People who draw, repair or read at a desk need strong light on a small area, and they need it to stay where it was put. This is a mains-powered two-arm desk lamp with a shade, for homes and studios. It should look like an old workshop lamp, with bright surfaces and no wiring in view outside the mains cord. The user moves the head a few times a day. Two hands are acceptable for that, but tools are not, and nothing may creep afterwards.

It is a premium product: finish and long life come before low cost, though money may not be wasted. We expect to sell 1,500 a year. The maker is a small metalware works with a few bench hands. It can't pay for plastic moulding tools.

The lamp is used indoors in dry rooms. It takes a standard E27 bulb and plugs into two-pin 230 V sockets that have no earth, so it must be safe without one. It must also stay upright in any position the user can set.

| Need | Target or limit |
|---|---|
| Space taken on the desk | 200 mm across at most |
| Height, stretched straight up | 1,000 mm at most |
| Reach, base centre to shade centre, light aimed straight down | 450 mm or more |
| Travel of elbow and head joints | 180 degrees or more each |
| Turning of the shade, to aim left, right or down | 180 degrees or more, staying where set |
| Turning load that a set joint holds, set by hand | 5 N m or more |
| Stability, worst position | upright on a 6 degree slope |
| Mass, for moving with one hand | 3.5 kg at most |
| Supply and bulb | 230 V, E27, 40 W at most, double insulated |

**Design reasoning**

**What the reach costs at the base**

Reach and stability pull against each other. Two arms of 290 mm between pivots give the reach while keeping the lamp under a metre tall. In the worst position the lower arm leans out and the upper arm and head lie level. I estimate the lamp's centre of mass is then 63 mm from the base's centre and 95 mm up, still to be tested. At about 4.1 kg that is 4.1 x 9.81 x 0.063 = 2.5 N m trying to tip it. The foot's radius is 83.5 mm, so it tips at 4.1 x 9.81 x 0.0835 = 3.4 N m.

If the lower arm could also lie level, the elbow would move out another 179 mm and take 0.6 kg of upper arm and head with it. That adds 1.1 N m, and the lamp would fall over on a level desk. If the lower arm were fixed upright, the reach would drop to 290 + 112 = 402 mm, which is too little. So the shoulder leans, but a hidden stop holds it to 23.5 degrees each side. The last locking position is at 22.5 degrees.

**Joints that lock instead of balance**

Balancing springs would let one hand move the head, but they only cancel weight. The 5 N m would still have to come from friction. A plain friction joint is simpler. By hand, 1.5 N m on an M6 screw gives about 1.5 / (0.22 x 0.006) = 1,140 N. One friction face at 12 mm radius then holds 1,140 x 0.15 x 0.012 = 2 N m, which is not enough.

I use two rings of 64 pointed face teeth. With flanks at 30 degrees to the screw, the same squeeze holds 1,140 x 0.012 / tan 30 = 24 N m before friction is counted. The bosses stay 0.5 mm apart and the rims 0.3 mm, so the whole squeeze goes through the teeth. A turn and a half back on the wing screw parts them.

This has two costs. Angles come in steps of 5.6 degrees, and a loosened arm falls unless the other hand holds it. A falling arm can hurt someone, so the lamp's instructions must say to hold it before loosening.

**A knuckle that hides the wires**

Each knuckle is two shallow brass cups, 29 mm across and 22 mm deep together. Both necks lie on the parting plane, so the arms stay in one plane. The leads enter through a closed oval passage below the teeth, go round the centre boss, and leave by the other neck. At elbow and head, neck meets neck at 120 degrees each way, which also keeps the leads from winding up. At the shoulder a 4 mm dowel runs in a slot.

With its nylon lining the passage is 5.4 x 3 mm. It takes two double-insulated 2.4 mm leads side by side, but no sheathed flex. Five loose turns in each tube make the leads about 28 mm longer than the straight run, to feed the knuckles.

**Arms and their threads**

The arms are drawn brass tube, 13 mm with a 1.5 mm wall, threaded M13 x 1. About 0.9 mm of metal is left under the thread; a 1 mm wall would leave 0.4 mm. At 5 N m the thread root sees 5,000 / 77 = 65 MPa, low for drawn brass. Even a notch factor of 3 makes it 195 MPa, and drawn brass yields at about 300. Thread locker holds each joint, with the pivot axes set parallel in a jig.

**Aiming the light without twisting the wires**

If the cup entered at the bowl's pole, turning the shade would change nothing. It enters 45 degrees from the pole instead, so turning the bowl swings the light down, left or right.

The lampholder is fixed to a hollow stem, and only cup and bowl turn. The wires are never twisted and the swivel needs no stop. A wave washer, held at 1.0 mm by a shoulder on the stem, presses with about 70 N. Friction at the stem's collar and at the wave washer gives 70 x 0.15 x (6.6 + 8.1) = 150 N mm, or 0.15 N m. The bowl's off-centre weight needs 0.06 N m.

**The base**

A spun brass shell, 170 mm across, covers a grey iron weight of about 360 cm³, or 2.6 kg. One nut on a hollow steel nipple clamps knuckle, collar, shell and weight together. The load passes through the shell's flat crown into the iron, so the thin skirt carries only a pull on the cord. A dowel in the weight sits in a keyway in the nipple, so swinging the arm can't undo the nut.

**Making 1,500 a year**

- **Knuckle halves:** 9,000 a year, enough for a hot forging die. One forging serves all four kinds, and only the machining differs. It needs draft, and a parting line through the neck's axis.
- **Wing screws:** 4,500 a year, forged with the wings in the parting plane, then turned and threaded.
- **Shell, cup and shade:** spun from brass sheet, so each has one wall thickness and rounded corners.
- **Weight:** sand cast without a core, with 2 degrees of draft and 2 mm of stock on foot and top.
- **Stem, nipple, collar and cup bush:** turned from bar.
- **Steel cover and nylon foot ring:** laser cut and water-jet cut from sheet.

Lampholder, bracket, connection box, cord switch, plug, bulb, insulating bushes, washers and fasteners are bought. That avoids any moulding tool. With no earth, the cord's sheath runs into the connection box, and double-insulated leads go on from there. Grips in the skirt and the stem take any pull on the wires.

**Order of assembly**

1. Press the key pin into the weight, then add shell and collar.
2. Screw the nipple into the shoulder's rear half, lower it through the stack with its keyway over the pin, and tighten the nut from below.
3. Build both arms, drawing the leads through as the knuckle halves go on.
4. Curl the cup's spigot over inside the shade, and solder shade and bush to the cup before plating.
5. Screw the stem into its half, then add bowl, wave washer, washer and bracket.
6. Close the knuckles with their wing screws.
7. Grip the leads in the stem, wire the holder outside the cup, push it in and screw it down.
8. Lead in the cord with its moulded-on plug, fit connection box, cover, foot ring, switch and bulb, and test the insulation.

**Check against the brief**

- **Space on the desk:** met. The shell is 170 mm across, and the cord's bush adds about 2 mm at one side, which makes 172 of the 200 mm allowed.
- **Height:** met. Shoulder height, arms and head make about 107.3 + 580 + 220.4 = 908 mm, under the 1,000 mm limit.
- **Reach:** met. With the lower arm at its last tooth, 111 + 290 + 112 = 513 mm, against 450.
- **Joint travel:** met, 240 degrees at elbow and head, where 180 are asked. The leads' slack at both stops is to be tried on the first lamps.
- **Shade:** met, a full turn when 180 degrees would do, held by 0.15 N m against 0.06.
- **Holding 5 N m:** met by calculation for teeth and tubes. The thin cup's joint to its bush is to be tested at this load.
- **6 degree slope:** met by calculation, and to be tested. On a hard foot the worst position tips at atan((83.5 - 63) / 95) = 12 degrees. I expect felt would take 4 to 6 degrees of that. A heavy LED bulb and a light casting could take about 3 more, which would fail: 12 - 6 - 3 = 3 degrees. So the lamp stands on a hard nylon ring at the foot's edge, 167 mm across and 3 mm thick, which leaves 12 - 3 = 9 degrees. We weigh the castings.
- **Mass:** missed. The pieces come to about 4.1 kg before cord and leads, and I carry that as the design mass. The iron is the excess, and reach and stability depend on it. Reach has 63 mm to spare and the foot 28 mm, so shorter arms and a wider foot must let over 0.6 kg of iron go before release, in sizes still to be worked out with the slope. The model below still has the present arms, foot and iron.
- **Supply and bulb:** met for 230 V, E27 and 40 W by the ratings of the bought parts. The double insulation as assembled, IP20 for dry rooms and the heat in the bowl at 40 W are to be tested. A 45 mm round bulb stays inside the rim.
- **Light on the desk:** not shown. How strongly and how widely a 40 W bulb lights the desk has to be measured.
- **Finish and long life:** not shown. The bending of the leads, the wear of the teeth and the plating need endurance tests, and a coating to keep the brass arms bright isn't in the model yet.
- **Cost:** not costed. Parts, tools and bench hours must be priced before release.

design.py (build123d, millimetres) builds the pieces and their assembly, and ends with product, the parts list, where each made piece names the folder of its shop programs. Its other words: bodies: what moves as one, the first standing still; joins: how the copies of a body hold; joints: a tree, each at 0 in the pose drawn; after: joints that move first; holds_by: the pair that keeps a setting, or hand, or load; stops: copies that meet at the end of a range; cables: drawn only; order: each copy with the way it comes from, and how far; show: about six seconds of the product at work; set: formed after fitting; comes_out: pulls right out; yearly: how many are made in a year; spec: the ratings, loads, sizes and flows of such a product; turn: leaves its place by turning.

FILE: design.py
"""Two-arm desk lamp with wing-screw knuckles and a side-entry bowl shade."""
from functools import cache
from math import asin, atan2, cos, degrees, radians, sin, sqrt, tan

from build123d import *


teeth = 64
tooth = 360 / teeth
lower_lean, upper_lean, head_lean = 2 * tooth, -7 * tooth, -17 * tooth
shade_turn = 20
wing_leans = (-29, 106, 66)

# Base shell and collar; the steps are the inside's radius, height and corner radius
base_d, skirt_z, skirt_top, crown_z = 170, 3, (81, 23), 75
shell_t = 0.8
shell_steps = [(*skirt_top, 1.6), (76, 23.2, 2.4), (75, 27.4, 1.6), (71, 27.6, 2.4), (70, 31.8, 1.6),
               (66, 32, 2.4), (60.5, 41, 2.4), (56, 41.5, 2.4), (51.5, 66.5, 26), (19, crown_z, 35)]
collar_d, collar_h, collar_edge = 26, 6, 0.4
grip_turn = -7  # where the cord leaves the skirt
grip_hole, grip_flats, grip_z = 10, 8.8, 11  # the flats keep the cord grip from turning

# Inside the base
nipple_hole, tail_d, tail_length, tail_thread = 13.2, 12, 20, 18  # M12 x 1 for the nut
dowel_d, dowel_l, key_z, keyway_w, keyway_floor = 4, 14, 45, 4.2, 5  # a dowel in the weight keys the nipple
ring_bore, ring_t, cover_d, cover_t, cover_hole = 156, 3, 167, 1, 4.5  # the lamp stands on a hard ring, which clears the cover's screws
cover_screws, screw_circle, screw_d, screw_length = 3, 147, 4, 8
weight_d, disc_top, post_d, pad_d, nut_seat_d, seat_z = 160, 16, 38, 28, 26, 26
channel_w, roof_w, roof_at, roof_top = 29, 63, 7, 22  # the wide roof makes up most of the channel's weight
mound_d, mound_h = 136, 27
weight_draft, weight_fillet, weight_stock = 2, 3, 2
lock_t, m12_nut_h = 1, 10.8  # the lock washer is drawn without its teeth
foot_z = ring_t + cover_t
nut_z = seat_z - lock_t - m12_nut_h
nipple_z = nut_z - 2

# Knuckles: the halves part at z = 0, and the neck lies along +x
knuckle_d, knuckle_h, band_h, flat_d, forge_draft = 29, 11, 3, 17, 4
cap_d, cap_at, cap_step = 22, 9, 0.8  # the raised ring round the wing screw
neck_d, neck_length, lip_d = 15, 25.5, 16
bead_d, bead_at, bead_w, bead_root_d = 17.5, 22, 3, 16.5  # the neck swells straight to the bead, which leaves wall round its thread
rim_gap, neck_relief = 0.3, 0.5
chamber_d, chamber_depth, boss_d, boss_relief = 21, 6.5, 11, 0.25
teeth_bore, teeth_d, tooth_angle, tooth_crest = 22, 25.6, 60, 0.55  # pointed face teeth, which cannot land crest on crest
neck_thread, pitch, neck_thread_depth, engaged = 13, 1, 8.5, 7  # M13 x 1, stronger than the tube's wall at this length
neck_bore, neck_floor = neck_thread - pitch, 15.5
passage_w, passage_h, passage_z, passage_end = 6.4, 4, -3.4, 9.5  # a closed oval takes the leads under rim and teeth
liner_t, liner_lip = 0.5, 0.3  # its nylon bush
pivot_thread, pivot_hole = 6, 6.2  # M6
chamber_r, chamber_w = (chamber_d + boss_d) / 4, (chamber_d - boss_d) / 2
gap_ends = teeth_bore / 2 - 0.1, teeth_d / 2 + 0.1
gap_slope = degrees(asin(tan(radians(tooth / 4)) / tan(radians(tooth_angle / 2))))  # the roots aim at the centre, so the flanks bear all along

# The shoulder's stop: a dowel in a slot, across the boss from the leads, keeps the lower arm within the lean that the base carries
stop_lean, stop_at, slot_depth, half_chamber = 4 * tooth + 1, 90, 7.5, (170, 200)  # the chamber's start and sweep
dowel_pilot = dowel_d - 0.2, dowel_l / 2 + 0.6  # drilled before the reamer
slot_half = stop_lean - 2 * degrees(asin((chamber_w - dowel_d) / (4 * chamber_r)))

# Wing screws
hub_d, hub_h, washer_d, washer_t = 12, 10.5, 14, 1.2
wing_span, wing_t, wing_h, wing_root, ear_r = 36, 3, 15, 2, 5.5
shank_length, shank_thread = 22, 13

# Arms
arm_length, tube_d = 290, 13
tube_bore, tube_thread, thread_lead = 10, engaged + 0.5, 0.6  # the thread runs out, with no relief to weaken it
bush_d, bush_bore, bush_length = 11.5, 8.4, 4  # nylon bushes guard the leads at the tube ends
lead_bore, funnel_d, mouth_d = 7, 10.4, 9  # the countersunk bore of nipple and stem
tube_length = arm_length - 2 * (neck_length - engaged)
nipple_length = crown_z + shell_t + collar_h + engaged - nipple_z
keyway_length = key_z + dowel_d - nipple_z

# Head: along its axis from the small end of the cup
stem_d, stem_shown = 14, 2.5  # a collar a little wider than its thread
relief_d, relief_w, journal_play = 11.6, 1.5, 0.1
holder_thread, stem_length = 10, 15  # M10 x 1 for the lampholder's bracket
bearing_d, cup_boss, cup_hole, flange_d = 12, 6, 15, 20  # the cup's bush
cup_t = 0.6
cup_bore, cup_rings, cup_ring_w, cup_ring_h = 40.8, (36, 41.5), 2.2, 0.7
cup_steps = [(6.8, cup_t, 1.2), (14.6, 4.3, 15), (18.2, 11.1, 0.9), (20.9, 11.1, 0.5), (21, 12.8, 0.8),  # the inside's radius, place and corner radius
             (22.7, 13.4, 1), (22.6, 15.6, 1.2), (cup_bore / 2, 17.2, 1.8)]
flare_d, flare_at, flare_r, fold_at, fold_r = 51, 45.5, 4, 48.6, 0.5
shade_hole, curl_d, hem_r = 44, 47, 0.8  # the cup's spigot passes through the shade and is curled over inside
shade_d, shade_at, shade_offset, rim_bead_d = 168, 130.5, 45, 3.4  # the cup enters shade_offset degrees from the pole
shade_t, rim_curl = 0.5, 270
spring_d, spring_bore, spring_t, spring_free, spring_gap, waves = 20, 12.5, 0.25, 1.45, 1, 3  # it presses with 70 N
m10_washer_t = 2
shoulder_at = cup_boss + spring_gap
bracket_at = shoulder_at + m10_washer_t

# Bought electrical parts
bracket_l, bracket_w, bracket_h, bracket_t, bracket_boss = 28, 14, 14, 1.5, 5
holder_d, holder_length, holder_screw_d, holder_centres, terminal_y = 38, 40, 3, 20, 11
terminal_d, terminal_l, screw_seat, lead_grip_h = 4, 5, 4, 3
box_l, box_w, box_h, box_floor, box_at, box_ports = 36, 24, 11, 3, 45, 15
e27_d, e27_depth, e27_pitch = 26.4, 24, 3.629  # E27 to IEC 60061
bulb_d, bulb_length = 45, 76
switch_l, switch_w, switch_h, seam_z, port_depth = 70, 20, 15, 6.5, 9
rocker_l, rocker_w, rocker_tilt = 28, 10, 9
plug_w, plug_t, pin_d, pin_l, pin_pitch = 35.3, 13.7, 4, 19, 18.6  # Europlug to EN 50075
plug_l, guard_l, guard_ribs = 30, 15, 3
cord_d = 4  # flat flex H03VVH2-F 2 x 0.75, which ends in the base; drawn round
lead_d, lead_turns = 2.4, 5  # double-insulated FEP leads of 0.5 mm2, over their glass-fibre sleeving
holder_at = bracket_at + bracket_h

UP = (Align.CENTER, Align.CENTER, Align.MIN)
DOWN = (Align.CENTER, Align.CENTER, Align.MAX)


def turned(*points):
    """A round piece from the corners of its half section, as radius and height."""
    with BuildPart() as part:
        with BuildSketch(Plane.XZ):
            Polygon(*points, align=None)
        revolve(axis=Axis.Z)
    return part.part


def ring(d, bore, t):
    with BuildPart() as part:
        with BuildSketch():
            Circle(d / 2)
            Circle(bore / 2, mode=Mode.SUBTRACT)
        extrude(amount=t)
    return part.part


def shell_line():
    """The inside of the base shell, from the skirt's edge to the axis."""
    with BuildLine() as line:
        FilletPolyline((base_d / 2 - shell_t, skirt_z), *[s[:2] for s in shell_steps], (0, crown_z), radius=[s[2] for s in shell_steps])
    return line.wire()


def skirt_hole():
    """The cord hole's place on the outside of the skirt, with z pointing out."""
    lean = degrees(atan2(base_d / 2 - shell_t - skirt_top[0], skirt_top[1] - skirt_z))
    return Pos(base_d / 2 - shell_t, 0, skirt_z) * Rot(0, 90 - lean, 0) * Pos(skirt_z - grip_z, 0, shell_t)


def flatted(d, flats):
    with BuildSketch() as section:
        Circle(d / 2)
        Rectangle(flats, d, mode=Mode.INTERSECT)
    return section.sketch


def make_base_shell():
    with BuildPart() as shell:
        with BuildSketch(Plane.XZ):
            with BuildLine():
                add(shell_line().offset_2d(shell_t, side=Side.RIGHT))
            make_face()
        revolve(axis=Axis.Z)
        Hole(nipple_hole / 2)
        with BuildSketch(Plane(skirt_hole())):
            add(flatted(grip_hole, grip_flats))
        extrude(amount=2 * shell_t, both=True, mode=Mode.SUBTRACT)
    return shell.part


def make_collar():
    with BuildPart() as collar:
        Cylinder(collar_d / 2, collar_h, align=UP)
        chamfer(collar.edges().filter_by(GeomType.CIRCLE), collar_edge)
        Hole(nipple_hole / 2)
    return collar.part


def weight_casting():  # a solid disc, mound and post, with a roofed channel for the cord and stock on foot and top
    outer, lean, foot, top = weight_d / 2, tan(radians(weight_draft)), foot_z - weight_stock, crown_z + weight_stock
    with BuildPart() as casting:
        with BuildSketch(Plane.XY.offset(disc_top)):
            with Locations((roof_at + outer, 0)):
                SlotCenterToCenter(weight_d, roof_w)
        extrude(amount=roof_top - disc_top, taper=5 * weight_draft)
        with Locations((0, 0, disc_top)):
            Cylinder(2 * weight_d, disc_top - foot, align=DOWN)
        with Locations((0, 0, roof_top)):
            Cone(post_d / 2, pad_d / 2, top - roof_top, align=UP)
        fillet(casting.faces().filter_by(Plane.XY).sort_by(Axis.Z)[1].inner_wires()[0].edges(), weight_fillet)
        with Locations((0, 0, disc_top)):
            Cone(mound_d / 2, 0, mound_h, align=UP)
        fillet(casting.edges(Select.NEW).sort_by(Axis.Z)[-1], weight_fillet)
        add(turned((0, foot), (outer - (disc_top - foot) * lean, foot), (outer, disc_top), (outer - 2 * (top - disc_top) * lean, top), (0, top)), mode=Mode.INTERSECT)
        with BuildSketch(Plane.XY.offset(foot)):
            with Locations((outer, 0)):
                SlotCenterToCenter(weight_d, channel_w)
        channel = extrude(amount=disc_top - foot, taper=weight_draft, mode=Mode.PRIVATE)
        add(channel.fillet(2, channel.edges().group_by(Axis.Z)[-1]), mode=Mode.SUBTRACT)
    return casting.part


def screw_places():
    return PolarLocations(screw_circle / 2, cover_screws, start_angle=180 / cover_screws)


def make_weight():
    with BuildPart() as weight:
        add(weight_casting())
        split(bisect_by=Plane.XY.offset(foot_z))
        split(bisect_by=Plane.XY.offset(crown_z), keep=Keep.BOTTOM)
        Cylinder(nut_seat_d / 2, seat_z, align=UP, mode=Mode.SUBTRACT)
        Hole(nipple_hole / 2)
        with Locations(*screw_places(), Pos(box_at, 0, 0)):
            Hole(screw_d / 2)
        with Locations(Plane.YZ), Locations((0, key_z)):
            Cylinder(dowel_d / 2, post_d, align=DOWN, mode=Mode.SUBTRACT)
    return weight.part


def make_cover():
    with BuildPart() as cover:
        with BuildSketch():
            Circle(cover_d / 2)
            with screw_places():
                Circle(cover_hole / 2, mode=Mode.SUBTRACT)
        extrude(amount=cover_t)
    return cover.part


def make_foot_ring():
    return ring(cover_d, ring_bore, ring_t)


def knuckle_forging():
    """The dome and beaded neck that all halves share."""
    r = knuckle_d / 2
    with BuildPart() as forging:
        with BuildSketch(Plane.XZ):
            with BuildLine():
                side = Polyline((cap_d / 2 + 0.2, -cap_at), (cap_d / 2, -cap_at - cap_step), (flat_d / 2, -knuckle_h), (0, -knuckle_h),
                                (0, 0), (r, 0), (r - band_h * tan(radians(forge_draft)), -band_h))
                TangentArc(side @ 1, side @ 0, tangent=side % 1)
            make_face()
        revolve(axis=Axis.Z)
        with BuildSketch():
            with BuildLine():
                neck = Polyline((bead_at + bead_w / 2, lip_d / 2), (neck_length, lip_d / 2), (neck_length, 0),
                                (boss_d / 2 - 2, 0), (boss_d / 2, neck_d / 2), (r - 1, neck_d / 2), (bead_at - bead_w / 2, bead_root_d / 2))
                ThreePointArc(neck @ 1, (bead_at, bead_d / 2), neck @ 0)
            make_face()
        revolve(axis=Axis.X)
    return forging.part


def tooth_gap():  # a vee along +x, with the cutter's round ends
    w, (start, end) = tan(radians(tooth_angle / 2)), gap_ends
    with BuildPart() as gap:
        with BuildSketch(Plane.YZ.offset(start)):
            Polygon((0, 0), (w, 1), (-w, 1), align=None)
        extrude(amount=end - start)
        with Locations(Pos(start, 0, 0) * Rot(0, 0, 90), Pos(end, 0, 0) * Rot(0, 0, -90)):
            Cone(0, w, 1, 180, align=None)
    return Rot(0, gap_slope, 0) * gap.part


@cache
def knuckle_half():
    """All but the chamber and the pivot's hole."""
    with BuildPart() as half:
        add(knuckle_forging())
        with Locations((0, 0, -rim_gap / 2)):  # the rim, which hides the teeth, and room in the neck for the other half
            Cylinder(knuckle_d / 2 + neck_relief, knuckle_h, align=UP, mode=Mode.SUBTRACT)
        with BuildSketch(Plane.XY.offset(tooth_crest)):
            Circle(teeth_d / 2)
        extrude(amount=-band_h)
        with Locations((0, 0, -boss_relief)):  # the bosses stand clear, and a smooth lip keeps the leads off the teeth
            Cylinder(teeth_bore / 2, knuckle_h, align=UP, mode=Mode.SUBTRACT)
        with PolarLocations(0, teeth, tooth / 4):  # a quarter tooth off the neck, so that like halves mesh in a straight line
            add(tooth_gap(), mode=Mode.SUBTRACT)
        with Locations(Plane.YZ.offset(neck_length)):
            Hole(neck_thread / 2, neck_thread_depth)
            Hole(neck_bore / 2, neck_length - neck_floor)
        with BuildSketch(Plane.YZ.offset(neck_floor)):
            with Locations((0, passage_z)):
                SlotOverall(passage_w, passage_h)
        extrude(amount=passage_end - neck_floor, mode=Mode.SUBTRACT)
    return half.part


def open_half(hole):
    with BuildPart() as half:
        add(knuckle_half())
        with BuildSketch():  # the leads' chamber round the centre boss
            Circle(chamber_d / 2)
            Circle(boss_d / 2, mode=Mode.SUBTRACT)
        extrude(amount=-chamber_depth, mode=Mode.SUBTRACT)
        Hole(hole / 2)
    return half.part


def make_front_half():
    return open_half(pivot_hole)


def make_rear_half():
    return open_half(pivot_thread)


def arc_pocket(start, sweep, depth):
    with BuildPart() as pocket:
        with BuildSketch():
            with BuildLine(mode=Mode.PRIVATE):
                path = CenterArc((0, 0), chamber_r, start, sweep)
            SlotArc(path, chamber_w)
        extrude(amount=-depth)
    return pocket.part


def make_shoulder_front_half():
    with BuildPart() as half:
        add(knuckle_half())
        add(arc_pocket(*half_chamber, chamber_depth), mode=Mode.SUBTRACT)
        add(arc_pocket(stop_at - slot_half, 2 * slot_half, slot_depth), mode=Mode.SUBTRACT)  # so deep that no other half closes on the dowel
        Hole(pivot_hole / 2)
    return half.part


def make_shoulder_rear_half():
    with BuildPart() as half:
        add(knuckle_half())
        add(arc_pocket(*half_chamber, chamber_depth), mode=Mode.SUBTRACT)
        with PolarLocations(chamber_r, 1, stop_at):
            Hole(dowel_d / 2, dowel_l / 2)
            Hole(dowel_pilot[0] / 2, dowel_pilot[1])
        Hole(pivot_thread / 2)
    return half.part


def wing_head():
    """The domed hub and its two ears, standing on z = 0."""
    r = hub_d / 2
    with BuildPart() as head:
        with BuildSketch(Plane.XZ):
            with BuildLine():
                root = Polyline((r / 2, hub_h - 4), (r / 2, wing_root), (r + 1, wing_root))
                ear = CenterArc((wing_span / 2 - ear_r, wing_h - ear_r), ear_r, -60, 200)
                Line(root @ 1, ear @ 0)
                Line(ear @ 1, root @ 0)
            make_face()
            mirror(about=Plane.YZ)
        extrude(amount=wing_t / 2, both=True)
        fillet(head.edges().filter_by(Axis.Y, reverse=True), wing_t / 2 - 0.2)
        with BuildSketch(Plane.XZ):
            with BuildLine():
                dome = CenterArc((0, hub_h - r), r, 0, 90)
                Polyline(dome @ 1, (0, 0), (r, 0), dome @ 0)
            make_face()
        revolve(axis=Axis.Z)
    return head.part


def make_wing_screw():
    with BuildPart() as screw:
        add(wing_head())
        Cylinder(pivot_thread / 2, shank_length, align=DOWN)
        chamfer(screw.edges().group_by(Axis.Z)[0], thread_lead)
    return screw.part


def threaded_end(d, bore):  # the section of a chamfered end, from its bore outward
    return [(bore / 2, 0), (d / 2 - thread_lead, 0), (d / 2, thread_lead)]


def sunk_end(d, mouth):  # the same, with the leads' bore countersunk
    return [(lead_bore / 2, (mouth - lead_bore) / 2), *threaded_end(d, mouth)]


def make_arm_tube():
    end = threaded_end(tube_d, tube_bore)
    return turned(*end, *[(r, tube_length - z) for r, z in reversed(end)])


def make_nipple():  # a thick-walled stud from the lowest neck down to the nut
    with BuildPart() as stud:
        add(turned(*sunk_end(tail_d, mouth_d), (tail_d / 2, tail_length), (neck_thread / 2, tail_length),
                   *[(r, nipple_length - z) for r, z in reversed(sunk_end(neck_thread, funnel_d))]))
        with BuildSketch(Plane.YZ.offset(-keyway_floor)):
            SlotCenterToCenter(2 * keyway_length, keyway_w, rotation=90)
        extrude(amount=-tail_d, mode=Mode.SUBTRACT)
    return stud.part


def make_stem():
    """Its collar seats on the neck and bears the cup at z = 0; the washer seats on the end of its journal."""
    r, journal, seat = holder_thread / 2, (bearing_d - journal_play) / 2, -stem_shown
    return turned(*[(x, z + seat - engaged) for x, z in sunk_end(neck_thread, funnel_d)], (neck_thread / 2, seat - relief_w),
                  (relief_d / 2, seat - relief_w), (relief_d / 2, seat), (stem_d / 2, seat), (stem_d / 2, 0), (journal, 0), (journal, shoulder_at),
                  (r, shoulder_at), (r, stem_length - thread_lead), (r - thread_lead, stem_length), (lead_bore / 2, stem_length))


def on_bowl(r, off):
    """The place at radius r about the cup's axis that lies so far off the outside of the bowl."""
    return r, shade_at - sqrt((shade_d / 2 + off)**2 - r**2)


def cup_line(curled=True):
    """The inside of the socket cup: dome, bead, rings, the folded flare that seats on the bowl, and the spigot."""
    r, fold, spigot, inside = cup_bore / 2, flare_d / 2 - cup_t, shade_hole / 2 - hem_r, -shade_t - cup_t
    rings = [corner for z in cup_rings for corner in ((r, z - cup_ring_w / 2, 0.9), (r + cup_ring_h, z, 0.8), (r, z + cup_ring_w / 2, 0.9))]
    corners = [*cup_steps, *rings, (r, flare_at, flare_r), (fold, fold_at, fold_r), (*on_bowl(fold, cup_t), fold_r), (*on_bowl(spigot, cup_t), hem_r)]
    if curled:
        corners.append((*on_bowl(spigot, inside), hem_r))
    end = on_bowl(curl_d / 2, inside) if curled else (spigot, on_bowl(spigot, inside)[1] + curl_d / 2 - spigot)
    with BuildLine() as line:
        FilletPolyline((0, cup_t), *[c[:2] for c in corners], end, radius=[c[2] for c in corners])
    return line.wire()


def make_socket_cup(curled=True):
    with BuildPart() as cup:
        with BuildSketch(Plane.XZ):
            with BuildLine():
                add(cup_line(curled).offset_2d(cup_t, side=Side.RIGHT))
            make_face()
        revolve(axis=Axis.Z)
        Hole(cup_hole / 2)
    return cup.part


def in_dome(r):
    """The place at radius r on the inside of the cup's dome."""
    (r0, z0, _), (r1, z1, _) = cup_steps[:2]
    return r, z0 + (r - r0) * (z1 - z0) / (r1 - r0)


def make_cup_bush():  # the cup's bearing: its nose fills the dome's hole, and its cone lies inside the dome
    r, nose, lead = bearing_d / 2, (cup_hole - journal_play) / 2, 0.2
    return turned((r, lead), (r + lead, 0), (nose, 0), in_dome(nose), in_dome(flange_d / 2), (flange_d / 2, cup_boss), (r, cup_boss))


def make_wave_washer():  # at its free height
    rise, count = (spring_free - spring_t) / 2, 8 * waves
    inner, outer = [Edge.make_spline([Vector(d / 2, 0, rise * cos(radians(360 * waves * k / count))).rotate(Axis.Z, 360 * k / count) for k in range(count)],
                                     periodic=True) for d in (spring_bore, spring_d)]
    with BuildPart() as washer:
        extrude(Face.make_surface_from_curves(inner, outer), spring_t, dir=(0, 0, 1))
    return washer.part


def shade_line(wall=0):
    """The inside of the bowl, a half sphere about the origin that opens to +z, and of its rolled rim."""
    r, bead = shade_d / 2 - shade_t, rim_bead_d / 2
    with BuildLine() as line:
        CenterArc((0, 0), r + wall, -90, 90)
        CenterArc((r + bead, 0), bead - wall, 180, -rim_curl)
    return line.wire()


def make_shade():
    inside, outside = shade_line(), shade_line(shade_t)
    with BuildPart() as shade:
        with BuildSketch(Plane.XZ):
            with BuildLine():
                add([inside, outside])
                Line(inside @ 0, outside @ 0)
                Line(inside @ 1, outside @ 1)
            make_face()
        revolve(axis=Axis.Z)
        with Locations(Rot(0, shade_offset, 0)):
            Cylinder(shade_hole / 2, shade_d, align=DOWN, mode=Mode.SUBTRACT)
    return shade.part


def hex_nut(flats, thread, h):
    with BuildPart() as nut:
        with BuildSketch():
            RegularPolygon(flats / 2, 6, major_radius=False)
            Circle(thread / 2, mode=Mode.SUBTRACT)
        extrude(amount=h)
    return nut.part


def button_screw(d):  # ISO 7380
    with BuildPart() as screw:
        add(turned((0, -screw_length), (d / 2, -screw_length), (d / 2, 0), *[(r * d, z * d) for r, z in ((0.95, 0), (0.95, 0.08), (0.85, 0.22), (0.4, 0.55), (0, 0.55))]))
        with BuildSketch(Plane.XY.offset(0.55 * d)):
            RegularPolygon((d + 1) / 4, 6, major_radius=False)
        extrude(amount=-d / 3, mode=Mode.SUBTRACT)
    return screw.part


def make_dowel():  # ISO 2338
    with BuildPart() as dowel:
        Cylinder(dowel_d / 2, dowel_l, align=UP)
        chamfer(dowel.edges().filter_by(GeomType.CIRCLE), 0.4)
    return dowel.part


def make_cord_grip():  # snaps into the skirt and pinches the cord's sheath
    r, bore, barb = grip_hole / 2, cord_d / 2, -shell_t - 0.2
    with BuildPart() as grip:
        add(turned((bore, 0), (r - 0.05, 0), (r - 0.05, barb), (r + 0.6, barb), (r - 1, -9), (bore, -9)))
        Box(grip_flats - 0.1, 2 * grip_hole, 20, mode=Mode.INTERSECT)
        add(turned((bore, 2), (r + 0.5, 2), (r + 1.2, 1), (r + 1.2, 0), (bore, 0)))
    return grip.part


def make_connection_box():  # joins the cord to the leads under double insulation; its back lies on z = 0
    with BuildPart() as box:
        Box(box_l, box_w, box_h, align=DOWN)
        fillet(box.edges().filter_by(Axis.Z), 3)
        Hole(cover_hole / 2)
        with Locations((0, 0, -box_floor)):
            Cylinder(screw_d, box_h, align=DOWN, mode=Mode.SUBTRACT)
        with Locations(Plane.YZ.offset(box_l / 2)), Locations((0, -box_h / 2)):
            Hole(cord_d / 2, port_depth)
        with Locations(Plane.YZ.offset(-box_l / 2)), Locations((-box_ports / 2, -box_h / 2), (box_ports / 2, -box_h / 2)):
            Hole(terminal_d / 2, box_l / 2 + terminal_l)
    return box.part


def make_tube_bush():  # its gripping ribs are drawn flush with the tube's bore
    return turned((bush_bore / 2, -1), (bush_d / 2, -1), (bush_d / 2, 0), (tube_bore / 2, 0), (tube_bore / 2, bush_length), (bush_bore / 2, bush_length))

def make_passage_bush():  # lines the passage from the neck's floor into the chamber; its ribs are drawn flush
    with BuildPart() as bush:
        for grow, length in ((0, passage_end - neck_floor), (2 * liner_lip, liner_t)):
            with BuildSketch(Plane.YZ):
                SlotOverall(passage_w + grow, passage_h + grow)
                SlotOverall(passage_w - 2 * liner_t, passage_h - 2 * liner_t, mode=Mode.SUBTRACT)
            extrude(amount=length)
        ends = bush.edges().group_by(Axis.X)
        fillet(ends[0] + ends[-1], 0.2)
    return bush.part

def make_lead_grip():  # a two-part bush that the stem's bore closes on both leads, tighter as they pull
    with BuildPart() as grip:
        Cylinder(mouth_d / 2, lead_grip_h, align=UP)
        Cylinder(lead_bore / 2, 2 * lead_grip_h, align=DOWN)
        with Locations((0, -lead_d / 2), (0, lead_d / 2)):
            Hole(lead_d / 2 - 0.1)
    return grip.part


def holder_places(z):
    return Locations((-holder_centres / 2, 0, z), (holder_centres / 2, 0, z))


def make_holder_bracket():  # a stirrup with a tapped collar, and two tapped lugs for the holder
    with BuildPart() as bracket:
        with BuildSketch(Plane.XZ):
            with Locations((0, bracket_h / 2)):
                RectangleRounded(bracket_l, bracket_h, bracket_t + 0.5)
                RectangleRounded(bracket_l - 2 * bracket_t, bracket_h - 2 * bracket_t, 0.5, mode=Mode.SUBTRACT)
            with Locations((0, bracket_h)):
                Rectangle(bracket_w, bracket_h, mode=Mode.SUBTRACT)
        extrude(amount=bracket_w / 2, both=True)
        Cylinder(bracket_w / 2 - 0.5, bracket_boss, align=UP)
        Hole(holder_thread / 2)
        with holder_places(bracket_h):
            Hole(holder_screw_d / 2, 2 * bracket_t)
    return bracket.part


def make_lampholder():  # its two screws are reached through the socket
    r, socket, floor = holder_d / 2, e27_d / 2, holder_length - e27_depth
    with BuildPart() as holder:
        add(turned((0, 0), (r - 3, 0), (r, 3), (r, holder_length), (socket + 3, holder_length), (socket, holder_length - 6), (socket, floor), (0, floor)))
        with holder_places(floor):
            CounterBoreHole(holder_screw_d / 2 + 0.2, holder_screw_d, floor - screw_seat)
        with Locations((0, -terminal_y), (0, terminal_y)):
            Hole(terminal_d / 2, 2 * terminal_l)
    return holder.part


def make_bulb():
    r = bulb_d / 2
    with BuildPart() as bulb:
        with BuildSketch(Plane.XZ):
            with BuildLine():
                cap = Polyline((0, bulb_length), (0, 0), (5, 0), (e27_d / 2, 5), (e27_d / 2, e27_depth + 2))
                globe = CenterArc((0, bulb_length - r), r, 90, -120)
                Line(cap @ 1, globe @ 1)
            make_face()
        revolve(axis=Axis.Z)
    return bulb.part


def make_switch_body():
    end = switch_l / 2
    with BuildPart() as body:
        with BuildSketch(Plane.XZ):
            with BuildLine():
                top = ThreePointArc((-end, switch_h - 3), (0, switch_h), (end, switch_h - 3))
                Polyline(top @ 0, (-end, 0), (end, 0), top @ 1)
            make_face()
        extrude(amount=switch_w, both=True)
        with BuildSketch():
            Ellipse(1.6 * end, switch_w / 2)
        extrude(amount=switch_h + 1, mode=Mode.INTERSECT)
        fillet(body.edges(), 2.5)
        with BuildSketch(Plane.XY.offset(seam_z)):  # the seam of its two shells
            Rectangle(switch_l + 2, switch_w + 2)
            Ellipse(1.6 * end - 0.3, switch_w / 2 - 0.3, mode=Mode.SUBTRACT)
        extrude(amount=0.2, both=True, mode=Mode.SUBTRACT)
        with Locations((0, 0, seam_z + 0.5)):
            Box(rocker_l + 2, rocker_w + 0.4, switch_h, align=UP, mode=Mode.SUBTRACT)
        with Locations(Plane.YZ.offset(end), Plane.YZ.offset(-end)), Locations((0, seam_z)):
            Hole(cord_d / 2, port_depth)
    return body.part


def make_rocker():
    end = rocker_l / 2
    with BuildPart() as rocker:
        with BuildSketch(Plane.XZ):
            with BuildLine():
                top = ThreePointArc((-end, 5), (0, 3.5), (end, 5))
                Polyline(top @ 0, (-end, -3), (end, -3), top @ 1)
            make_face()
        extrude(amount=rocker_w / 2, both=True)
        fillet(rocker.edges(), 0.8)
    return rocker.part


def make_plug():
    """The face is at x = 0, and the ribbed guard points to -x."""
    with BuildPart() as plug:
        for x, w, t in ((0, plug_w, plug_t), (-8, plug_w, plug_t), (-plug_l, 18, 11)):
            flat = (w - t) / 2
            with BuildSketch(Plane.YZ.offset(x)):
                Polygon((w / 2, 0), (flat, t / 2), (-flat, t / 2), (-w / 2, 0), (-flat, -t / 2), (flat, -t / 2), align=None)
        loft(ruled=True)
        with Locations((-plug_l / 2, 0, plug_t / 2), (-plug_l / 2, 0, -plug_t / 2)):  # finger hollows
            Hole(5.5, 1.5)
        with BuildSketch(Plane.YZ.offset(-plug_l)):
            RectangleRounded(8, 6.5, 2)
        extrude(amount=-guard_l)
        for k in range(1, guard_ribs + 1):
            with BuildSketch(Plane.YZ.offset(-plug_l - k * guard_l / guard_ribs)):
                RectangleRounded(16 - k, 11.5 - k, 2)
            extrude(amount=guard_l / guard_ribs / 2)
        with Locations(Plane.YZ.offset(-plug_l - guard_l)):
            Hole(cord_d / 2, guard_l)
    return plug.part


def make_plug_pin():
    with BuildPart() as pin:
        Cylinder(pin_d / 2, pin_l, align=UP)
        fillet(pin.edges().sort_by(Axis.Z)[-1], pin_d / 2 - 0.2)
    return pin.part


def way(lean):
    return Vector(sin(radians(lean)), 0, cos(radians(lean)))


FRONT, BACK, ABOVE, BELOW = Vector(0, -1, 0), Vector(0, 1, 0), Vector(0, 0, 1), Vector(0, 0, -1)
lower, upper, ahead = way(lower_lean), way(upper_lean), way(head_lean)
shoulder = ABOVE * (crown_z + shell_t + collar_h + neck_length)
elbow = shoulder + lower * arm_length
wrist = elbow + upper * arm_length
pivots = (shoulder, elbow, wrist)
rears = [Plane(p, neck, FRONT).location for p, neck in zip(pivots, (BELOW, upper, -upper))]
fronts = [Plane(p, neck, BACK).location for p, neck in zip(pivots, (lower, -lower, ahead))]
knuckle_halves = [*rears, *fronts]
tube_ends = [p * Plane.YZ.offset(neck_length - engaged).location for p in (fronts[0], fronts[1], rears[1], rears[2])]
head = Plane(wrist + ahead * (neck_length + stem_shown), BACK, ahead).location
base = Rot(0, 0, grip_turn)
nipple, grip, box = base * Pos(0, 0, nipple_z), base * skirt_hole(), base * Pos(box_at, 0, disc_top)
key = base * Pos(-keyway_floor - 0.1, 0, key_z) * Rot(0, -90, 0)
holder = head * Pos(0, 0, holder_at)
switch = Pos(35, -163, 0) * Rot(0, 0, -34)
rocker_pivot = switch * Pos(0, 0, switch_h - 2)
plug = Pos(104, -95, 11.4) * Rot(0, 0, 48) * Rot(30, 0, 0)

if __name__ == "__main__":
    front, rear, tube, screw, bush = make_front_half(), make_rear_half(), make_arm_tube(), make_wing_screw(), make_tube_bush()
    washer, cover_screw, holder_screw = ring(washer_d, 6.4, washer_t), button_screw(screw_d), button_screw(holder_screw_d)
    pin, dowel, liner, terminal = make_plug_pin(), make_dowel(), make_passage_bush(), Cylinder(terminal_d / 2, terminal_l, align=UP)
    assembly = Compound(children=[
        base * make_base_shell(),  # Base shell
        base * make_weight(),  # Weight
        base * Pos(0, 0, ring_t) * make_cover(),  # Cover
        base * make_foot_ring(),  # Foot ring
        *[base * Pos(0, 0, ring_t) * p * Rot(180, 0, 0) * cover_screw for p in screw_places()],  # Cover screw
        Pos(0, 0, crown_z + shell_t) * make_collar(),  # Collar
        nipple * make_nipple(),  # Nipple
        key * dowel,  # Key pin
        Pos(0, 0, seat_z - lock_t) * ring(20.5, 13, lock_t),  # Lock washer
        Pos(0, 0, nut_z) * hex_nut(18, tail_d, m12_nut_h),  # Base nut
        grip * make_cord_grip(),  # Cord grip
        box * make_connection_box(),  # Connection box
        *[box * Pos(0, y, -box_h / 2) * Rot(0, 90, 0) * terminal for y in (-box_ports / 2, box_ports / 2)],  # Box terminal
        box * Pos(0, 0, -box_floor) * Rot(180, 0, 0) * cover_screw,  # Box screw
        rears[0] * make_shoulder_rear_half(),  # Shoulder rear half
        rears[0] * Rot(0, 0, stop_at) * Pos(chamber_r, 0, -dowel_l / 2) * dowel,  # Stop pin
        fronts[0] * make_shoulder_front_half(),  # Shoulder front half
        *[p * rear for p in rears[1:]],  # Rear half
        *[p * front for p in fronts[1:]],  # Front half
        *[p * Pos(neck_floor, 0, passage_z) * liner for p in knuckle_halves],  # Passage bush
        *[p * Pos(0, 0, knuckle_h) * washer for p in rears],  # Thrust washer
        *[Plane(p + FRONT * (knuckle_h + washer_t), way(a), FRONT).location * screw for p, a in zip(pivots, wing_leans)],  # Wing screw
        *[p * tube for p in tube_ends[::2]],  # Arm tube
        *[p * bush for p in tube_ends],  # Tube bush
        head * make_stem(),  # Stem
        head * make_socket_cup(),  # Socket cup
        head * make_cup_bush(),  # Cup bush
        head * Pos(0, 0, shade_at) * Rot(0, 0, 180 + shade_turn) * Rot(0, -shade_offset, 0) * make_shade(),  # Shade
        head * Pos(0, 0, cup_boss + (spring_gap - spring_t) / 2) * make_wave_washer(),  # Wave washer
        head * Pos(0, 0, shoulder_at) * ring(20, 10.5, m10_washer_t),  # Head washer
        head * Pos(0, 0, bracket_at) * make_holder_bracket(),  # Holder bracket
        head * Pos(0, 0, stem_length) * make_lead_grip(),  # Lead grip
        holder * make_lampholder(),  # Lampholder
        *[holder * Pos(0, y, terminal_l) * terminal for y in (-terminal_y, terminal_y)],  # Holder terminal
        *[holder * p * holder_screw for p in holder_places(screw_seat)],  # Holder screw
        holder * Pos(0, 0, holder_length - e27_depth) * make_bulb(),  # Bulb
        switch * make_switch_body(),  # Switch body
        rocker_pivot * Rot(0, -rocker_tilt, 0) * make_rocker(),  # Rocker
        plug * make_plug(),  # Plug
        *[plug * Pos(0, y, 0) * Rot(0, 90, 0) * pin for y in (-pin_pitch / 2, pin_pitch / 2)],  # Plug pin
    ])


def on(body, place, point, heading):
    """A point of the cord and its heading there, given in a piece's coordinates."""
    plane = Plane(place)
    return [body, plane.from_local_coords(point), plane.from_local_coords(heading) - plane.origin]


def through_knuckle(first, second, side, lead):  # in by one passage, round that side of the boss and out by the other
    y, r = lead * lead_d / 2, chamber_r + side * lead * lead_d / 2
    points = [((r * cos(radians(55)), side * r * sin(radians(55)), -1.5), (1, -0.7 * side, -0.3)), ((passage_end + 1, y, passage_z), (1, 0, 0)),
              ((neck_floor, y, passage_z), (1, 0, 0)), ((bead_at, y, -1), (1, 0, 0.2))]
    return [on(*first, p, -Vector(h)) for p, h in reversed(points)] + [on(*second, p, h) for p, h in points]


def coiled(body, place, lead):  # loose turns in each tube give the 28 mm that a knuckle takes up from stop to stop
    r, ends, count = (tube_bore - lead_d) / 2 - 0.1, 4 * bush_length, 4 * lead_turns
    rise = (tube_length - 2 * ends) / count
    return [on(body, place * Rot(0, 0, 90 * k), (lead * r, 0, ends + k * rise), (0, lead * r * radians(90), rise)) for k in range(count + 1)]


def lying(*points):
    """Loose cord on the table."""
    p = [Vector(v) for v in points]
    return [["base", p[k], (p[min(k + 1, len(p) - 1)] - p[max(k - 1, 0)]).normalized()] for k in range(len(p))]


def inner_lead(lead):
    """From its terminal in the base to its terminal in the lampholder; lead is 1 or -1."""
    y = lead * lead_d / 2
    return [*[on("base", box, (x, lead * box_ports / 2, -box_h / 2), (-1, 0, 0)) for x in (0, -box_l / 2)],
            on("base", base, (tail_d, y, foot_z + 2), (-1, 0, 0)), *[on("base", nipple, (0, y, z), (0, 0, 1)) for z in (0, nipple_length - 5)],
            *through_knuckle(("base", rears[0]), ("lower arm", fronts[0]), -1, lead), *coiled("lower arm", tube_ends[0], lead),
            *through_knuckle(("lower arm", fronts[1]), ("upper arm", rears[1]), 1, lead), *coiled("upper arm", tube_ends[2], lead),
            *through_knuckle(("upper arm", rears[2]), ("head", fronts[2]), -1, lead),
            *[on("head", head, (0, y, stem_length + z), (0, 0, 1)) for z in (-2 * lead_grip_h, lead_grip_h)],
            # A tail of 50 mm, long enough to wire the holder in the bowl, lies folded beside the bracket
            *[on("head", holder, (lead * u, lead * v, z), (lead * du, lead * dv, 0))
              for u, v, z, du, dv in ((6, 12, -7, 0, 1), (0, 17, -8, -1, 0), (-6, 13, -6, 0, -1))],
            *[on("head", holder, (0, lead * terminal_y, z), (0, 0, 1)) for z in (0, terminal_l)]]


plug_lead = [
    *[on("base", plug, (x, 0, 0), (-1, 0, 0)) for x in (-plug_l, -plug_l - guard_l)],
    *lying((57, -137, 4), (32, -134, 2), (12, -114, 2), (16, -94, 2), (42, -85, 5), (87, -70, 14), (122, -64, 24), (133, -58, 36), (116, -59, 64),
           (93, -69, 78), (67, -82, 78), (55, -95, 64), (55, -113, 38), (66, -140, 19), (79, -168, 15), (71, -205, 15), (48, -211, 14),
           (21, -192, 17), (15, -167, 21), (31, -132, 16), (52, -127, 10), (62, -119, 5), (46, -106, 4), (18, -104, 8), (0, -110, 6), (-4, -127, 6)),
    *[on("base", switch, (x - switch_l / 2, 0, seam_z), (1, 0, 0)) for x in (0, port_depth)]]
lamp_lead = [
    *[on("base", switch, (switch_l / 2 - x, 0, seam_z), (1, 0, 0)) for x in (port_depth, 0)],
    *lying((84, -187, 3), (104, -176, 2), (113, -150, 2), (116, -100, 2), (120, -58, 2), (114, -33, 3), (101, -17, 7)),
    *[on("base", grip, (0, 0, z), (0, 0, -1)) for z in (3, -10)],
    *[on("base", box, (box_l / 2 - x, 0, -box_h / 2), (-1, 0, 0)) for x in (0, port_depth)]]
live, neutral = [[lamp_lead[-1], on("base", box, (terminal_l, y, -box_h / 2), (-1, 0, 0))] for y in (-box_ports / 2, box_ports / 2)]

swing = 180 - 2 * degrees(asin(neck_d / (knuckle_d + 2 * neck_relief)))  # from straight until neck meets neck
elbow_range = [end + lower_lean - upper_lean for end in (-swing, swing)]
wrist_range = [end + upper_lean - head_lean for end in (-swing, swing)]
shoulder_range = [end - lower_lean for end in (-stop_lean, stop_lean)]  # at its stops, with arm and head laid out level, the lamp still stands
lift = 1.4  # parts the teeth with 0.3 to spare
slack = 360 * lift / pitch
unscrewed = shank_length - washer_t - knuckle_h - boss_relief
knuckles = [("shoulder", "base", "lower arm", shoulder_range, -lift), ("elbow", "lower arm", "upper arm", elbow_range, lift),
            ("wrist", "upper arm", "head", wrist_range, -lift)]
halves = [("Shoulder rear half-1", "Shoulder front half-1"), ("Rear half-1", "Front half-1"), ("Rear half-2", "Front half-2")]
lined = [pair[side] for side in (0, 1) for pair in halves]
locks = [f"{name} lock" for name, *_ in knuckles]
parted = {f"{name}.slide": part for name, *_, part in knuckles}
necks = [("Shoulder front half-1", "Arm tube-1"), ("Front half-1", "Arm tube-1"), ("Rear half-1", "Arm tube-2"), ("Rear half-2", "Arm tube-2")]
# Class II, with no earth: the cord's sheath runs into the connection box, the leads from there are double insulated, and the house's fuse guards both
HOLDER = "lampholder E27 250 V 4 A T210, double insulated (class II), two fixing holes, push-in terminals"
BOX = "two-pole connection box 250 V 6 A, double insulated (class II)"
SWITCH, PLUG = "inline cord rocker switch 250 V 2 A", "Europlug 250 V 2.5 A, class II, moulded on"


def thread(d, start, end, male=True, lead=pitch, x=0):
    return {"male": male, "d": d, "pitch": lead, "from": [x, 0, start], "to": [x, 0, end]}


def made(folder, material, finish="nickel", threads=()):
    return {"folder": folder, "material": material, "finish": finish, "threads": threads}


def bought(name, material, finish, **more):
    return {"bought": name, "material": material, "finish": finish, **more}


def put(copy, side, travel=20):
    return {"put": [copy], "from": side, "travel": travel}


neck_tap = {"male": False, "d": neck_thread, "pitch": pitch, "from": [neck_length, 0, 0], "to": [neck_length - neck_thread_depth, 0, 0]}
boss_tap = thread(pivot_thread, -boss_relief, -knuckle_h, male=False)

product = {
    "name": "Two-arm desk lamp",
    "yearly": 1500,
    "pieces": {
        "Base shell": made("base_shell", "brass C260"),
        "Weight": made("weight", "cast iron", "black paint"),
        "Cover": made("cover", "galvanised steel DX51D", "zinc steel"),
        "Foot ring": made("foot_ring", "PA6", "black plastic"),
        "Collar": made("collar", "brass C360"),
        "Nipple": made("nipple", "free-cutting steel 11SMnPb30", "zinc steel",
                       [thread(tail_d, 0, tail_thread), thread(neck_thread, nipple_length - tube_thread, nipple_length)]),
        "Shoulder rear half": made("shoulder_rear_half", "brass CW617N", threads=[neck_tap, boss_tap]),
        "Shoulder front half": made("shoulder_front_half", "brass CW617N", threads=[neck_tap]),
        "Rear half": made("rear_half", "brass CW617N", threads=[neck_tap, boss_tap]),
        "Front half": made("front_half", "brass CW617N", threads=[neck_tap]),
        "Wing screw": made("wing_screw", "brass CW617N", threads=[thread(pivot_thread, -shank_length, shank_thread - shank_length)]),
        "Arm tube": made("arm_tube", "brass C260", "brass",
                         [thread(neck_thread, 0, tube_thread), thread(neck_thread, tube_length - tube_thread, tube_length)]),
        "Stem": made("stem", "free-cutting steel 11SMnPb30", threads=[thread(neck_thread, -stem_shown - engaged, -stem_shown - relief_w),
                                                                      thread(holder_thread, bracket_at - 0.5, stem_length)]),
        "Socket cup": {**made("socket_cup", "brass C260"), "set": True},
        "Cup bush": made("cup_bush", "brass C360"),
        "Shade": made("shade", "brass C260"),
        "Cover screw": {"bought": "ISO7380 M4x8"},
        "Box screw": {"bought": "ISO7380 M4x8"},
        "Holder screw": {"bought": "ISO7380 M3x8"},
        "Base nut": {"bought": "ISO4032 M12x1"},
        "Key pin": {"bought": "ISO2338 4x14"},
        "Stop pin": {"bought": "ISO2338 4x14"},
        "Head washer": {"bought": "ISO7089 M10"},
        "Wave washer": bought("wave spring washer 12.5 x 20 x 0.25, three waves, 1.45 high", "spring steel", "blackened steel", flexible=True),
        "Lock washer": bought("toothed lock washer DIN 6797 M12", "spring steel", "zinc steel"),
        "Thrust washer": bought("washer NF E 25-514 M6, 6.4 x 14 x 1.2", "steel", "nickel"),
        "Tube bush": bought("ribbed push-in insulating bush, 10 mm", "PA6", "white plastic"),
        "Passage bush": bought("ribbed push-in oval insulating bush, 6.4 x 4", "PA6", "white plastic"),
        "Cord grip": bought("snap-in strain relief bush for flat cord, hole 10 x 8.8", "PA6", "black plastic"),
        "Lead grip": bought("push-in strain relief bush for two leads, 7 mm bore, T150", "PA6-GF30", "black plastic"),
        "Connection box": bought(BOX, "PA6 V0", "white plastic", grams=6),
        "Box terminal": bought(BOX, "brass", "brass"),
        "Holder bracket": bought("lampholder fixing bracket M10x1, 2 x M3", "steel", "zinc steel", threads=[
            thread(holder_thread, 0, bracket_boss, False),
            *[thread(holder_screw_d, bracket_h - bracket_t, bracket_h, False, 0.5, p.position.X) for p in holder_places(0)]]),
        "Lampholder": bought(HOLDER, "bakelite", "black plastic", grams=30, threads=[thread(e27_d, holder_length - e27_depth, holder_length - 6, False, e27_pitch)]),
        "Holder terminal": bought(HOLDER, "brass", "brass"),
        "Bulb": bought("bulb P45 E27 230 V 40 W", "glass", "white glass", grams=20, threads=[thread(e27_d, 5, e27_depth, lead=e27_pitch)]),
        "Switch body": bought(SWITCH, "PC V0", "black plastic", grams=16),
        "Rocker": bought(SWITCH, "PC V0", "white plastic", grams=2),
        "Plug": bought(PLUG, "PVC", "black plastic", grams=14),
        "Plug pin": bought(PLUG, "brass", "nickel", grams=2),
    },
    "bodies": {
        "base": [],
        "lower arm": ["Shoulder front half-1", "Arm tube-1", "Front half-1", "Tube bush-1", "Tube bush-2", "Passage bush-4", "Passage bush-5",
                      "Thrust washer-1", "Thrust washer-2"],
        "upper arm": ["Rear half-1", "Arm tube-2", "Rear half-2", "Tube bush-3", "Tube bush-4", "Passage bush-2", "Passage bush-3"],
        "head": ["Front half-2", "Passage bush-6", "Thrust washer-3", "Stem-1", "Wave washer-1", "Head washer-1", "Holder bracket-1", "Lead grip-1",
                 "Lampholder-1", "Holder terminal-1", "Holder terminal-2", "Holder screw-1", "Holder screw-2", "Bulb-1"],
        "shade": ["Socket cup-1", "Cup bush-1", "Shade-1"],
        "screw 1": ["Wing screw-1"], "screw 2": ["Wing screw-2"], "screw 3": ["Wing screw-3"],
        "rocker": ["Rocker-1"],
    },
    "joins": [
        ["Socket cup-1", "Shade-1", "stake"],  # the curled spigot centres and carries the bowl
        ["Shade-1", "Socket cup-1", "solder"], ["Cup bush-1", "Socket cup-1", "solder"],  # soft soldered before plating, so that neither turns
        *[[half, tube, "glue"] for half, tube in necks],  # high-strength thread locker (over 15 N m), with the pivot axes set parallel in a jig
        ["Shoulder rear half-1", "Nipple-1", "glue"],  # thread locker; the base nut, at 15 N m, draws the neck down on the collar
        ["Front half-2", "Stem-1", "glue"], ["Holder bracket-1", "Stem-1", "glue"],  # each seats on a shoulder at 6 N m, with thread locker
        *[[f"Tube bush-{k}", tube, "press"] for k, (half, tube) in enumerate(necks, 1)],
        *[[f"Passage bush-{k}", half, "press"] for k, half in enumerate(lined, 1)],
        ["Key pin-1", "Weight-1", "press"], ["Stop pin-1", "Shoulder rear half-1", "press"], ["Lead grip-1", "Stem-1", "press"],
        ["Cord grip-1", "Base shell-1", "snap"], ["Foot ring-1", "Cover-1", "glue"],
    ],
    "joints": [
        *[{"name": lock, "type": "screw", "on": body, "moves": f"screw {k}", "at": at, "axis": FRONT, "pitch": pitch,
           "range": [0, 360 * unscrewed / pitch], "comes_out": True}
          for k, (lock, body, at) in enumerate(zip(locks, ("base", "upper arm", "upper arm"), pivots), 1)],
        # A turn and a half back on its wing screw lets a knuckle's teeth part; tight, they hold over 30 N m, in steps of one tooth
        *[{"name": name, "type": "turn-slide", "on": fixed, "moves": moving, "at": at, "axis": BACK, "range": {"turn": turn, "slide": sorted((0, part))},
           "after": {f"{name} lock": slack, f"{name}.slide": part}, "holds_by": pair}
          for (name, fixed, moving, turn, part), at, pair in zip(knuckles, pivots, halves)],
        # The shade turns round the fixed lampholder, so the leads are never twisted
        {"name": "swivel", "type": "hinge", "on": "head", "moves": "shade", "at": head.position, "axis": ahead, "holds_by": ["Wave washer-1", "Cup bush-1"]},
        {"name": "switch", "type": "hinge", "on": "base", "moves": "rocker", "at": rocker_pivot.position, "axis": Plane(switch).y_dir,
         "range": [0, 2 * rocker_tilt], "holds_by": ["Rocker-1", "Switch body-1"]},
    ],
    "stops": [*[{"joint": "shoulder.turn", "at": end, "between": ["Shoulder front half-1", "Stop pin-1"]} for end in shoulder_range],
              *[{"joint": "elbow.turn", "at": end, "between": halves[1]} for end in elbow_range],
              *[{"joint": "wrist.turn", "at": end, "between": halves[2][::-1]} for end in wrist_range]],
    "cables": [{"d": cord_d, "finish": "black plastic", "through": plug_lead}, {"d": cord_d, "finish": "black plastic", "through": lamp_lead},
               {"d": 2, "finish": "brown plastic", "through": live}, {"d": 2, "finish": "blue plastic", "through": neutral},
               {"d": lead_d, "finish": "brown plastic", "through": inner_lead(-1)}, {"d": lead_d, "finish": "blue plastic", "through": inner_lead(1)}],

    "order": [  # the leads are drawn through each neck and tube as these go together, and are gripped and wired last
        *[{"group": f"half {k}", "steps": [{"put": [half]}, put(f"Passage bush-{k}", Plane(place).x_dir)]}
          for k, (half, place) in enumerate(zip(lined, knuckle_halves), 1)],
        {"put": ["Weight-1"]}, put("Key pin-1", Plane(key).z_dir), put("Base shell-1", ABOVE, 80), put("Collar-1", ABOVE),
        {"group": "post", "steps": [{"put": ["@half 1"]}, put("Stop pin-1", FRONT), put("Nipple-1", BELOW)]},
        put("@post", ABOVE, 80), *[put(copy, BELOW, 40) for copy in ("Lock washer-1", "Base nut-1")],
        put("Cord grip-1", Plane(grip).z_dir),
        {"group": "lower arm", "steps": [{"put": ["Arm tube-1"]}, put("Tube bush-1", -lower), put("Tube bush-2", lower),
                                         put("@half 4", -lower), put("@half 5", lower)]},
        {"group": "upper arm", "steps": [{"put": ["Arm tube-2"]}, put("Tube bush-3", -upper), put("Tube bush-4", upper),
                                         put("@half 2", -upper), put("@half 3", upper)]},
        {"group": "bowl", "steps": [{"put": ["Shade-1"]}, put("Socket cup-1", -ahead), put("Cup bush-1", ahead, 60)]},
        {"group": "head", "steps": [{"put": ["Stem-1"]}, put("@half 6", -ahead),
                                    *[put(copy, ahead, 60) for copy in ("@bowl", "Wave washer-1", "Head washer-1", "Holder bracket-1")]]},
        *[step for k, (arm, side) in enumerate((("@lower arm", FRONT), ("@upper arm", BACK), ("@head", FRONT)), 1)
          for step in (put(arm, side, 25), put(f"Thrust washer-{k}", FRONT), put(f"Wing screw-{k}", FRONT, 30))],
        # The holder is wired outside the cup, on the leads' tails, and goes straight in
        put("Lead grip-1", ahead, 70), {"put": ["Lampholder-1", "Holder terminal-1", "Holder terminal-2"], "from": ahead, "travel": 90},
        {"put": ["Holder screw-1", "Holder screw-2"], "from": ahead, "travel": 70},
        {"put": ["Connection box-1", "Box terminal-1", "Box terminal-2"], "from": BELOW, "travel": 20}, put("Box screw-1", BELOW),
        put("Cover-1", BELOW), {"put": [f"Cover screw-{k + 1}" for k in range(cover_screws)], "from": BELOW, "travel": 20}, put("Foot ring-1", BELOW),
        {"put": ["Switch body-1", "Rocker-1"], "from": ABOVE, "travel": 30},
        {"put": ["Plug-1", "Plug pin-1", "Plug pin-2"], "from": ABOVE, "travel": 30},
        put("Bulb-1", ahead, 70),
    ],
    "show": [{"move": {"switch": 2 * rocker_tilt}, "seconds": 0.4}, {"light": True, "seconds": 0.4},
             {"move": {"swivel": 180}, "seconds": 1.3},
             {"move": dict.fromkeys(locks, slack), "seconds": 0.6}, {"move": parted, "seconds": 0.1},
             {"move": {"shoulder.turn": 2 * tooth, "elbow.turn": -10 * tooth, "wrist.turn": 3 * tooth}, "seconds": 1.5},
             {"move": {"shoulder.turn": -4 * tooth, "elbow.turn": -2 * tooth, "wrist.turn": -tooth}, "seconds": 1.1},
             {"move": dict.fromkeys(parted, 0), "seconds": 0.1}, {"move": dict.fromkeys(locks, 0), "seconds": 0.6},
             {"move": {"swivel": 90 - shade_turn}, "seconds": 0.9}],
    "spec": {"volts": 230, "watts": 40, "ip": 20, "grams": 4100},
}
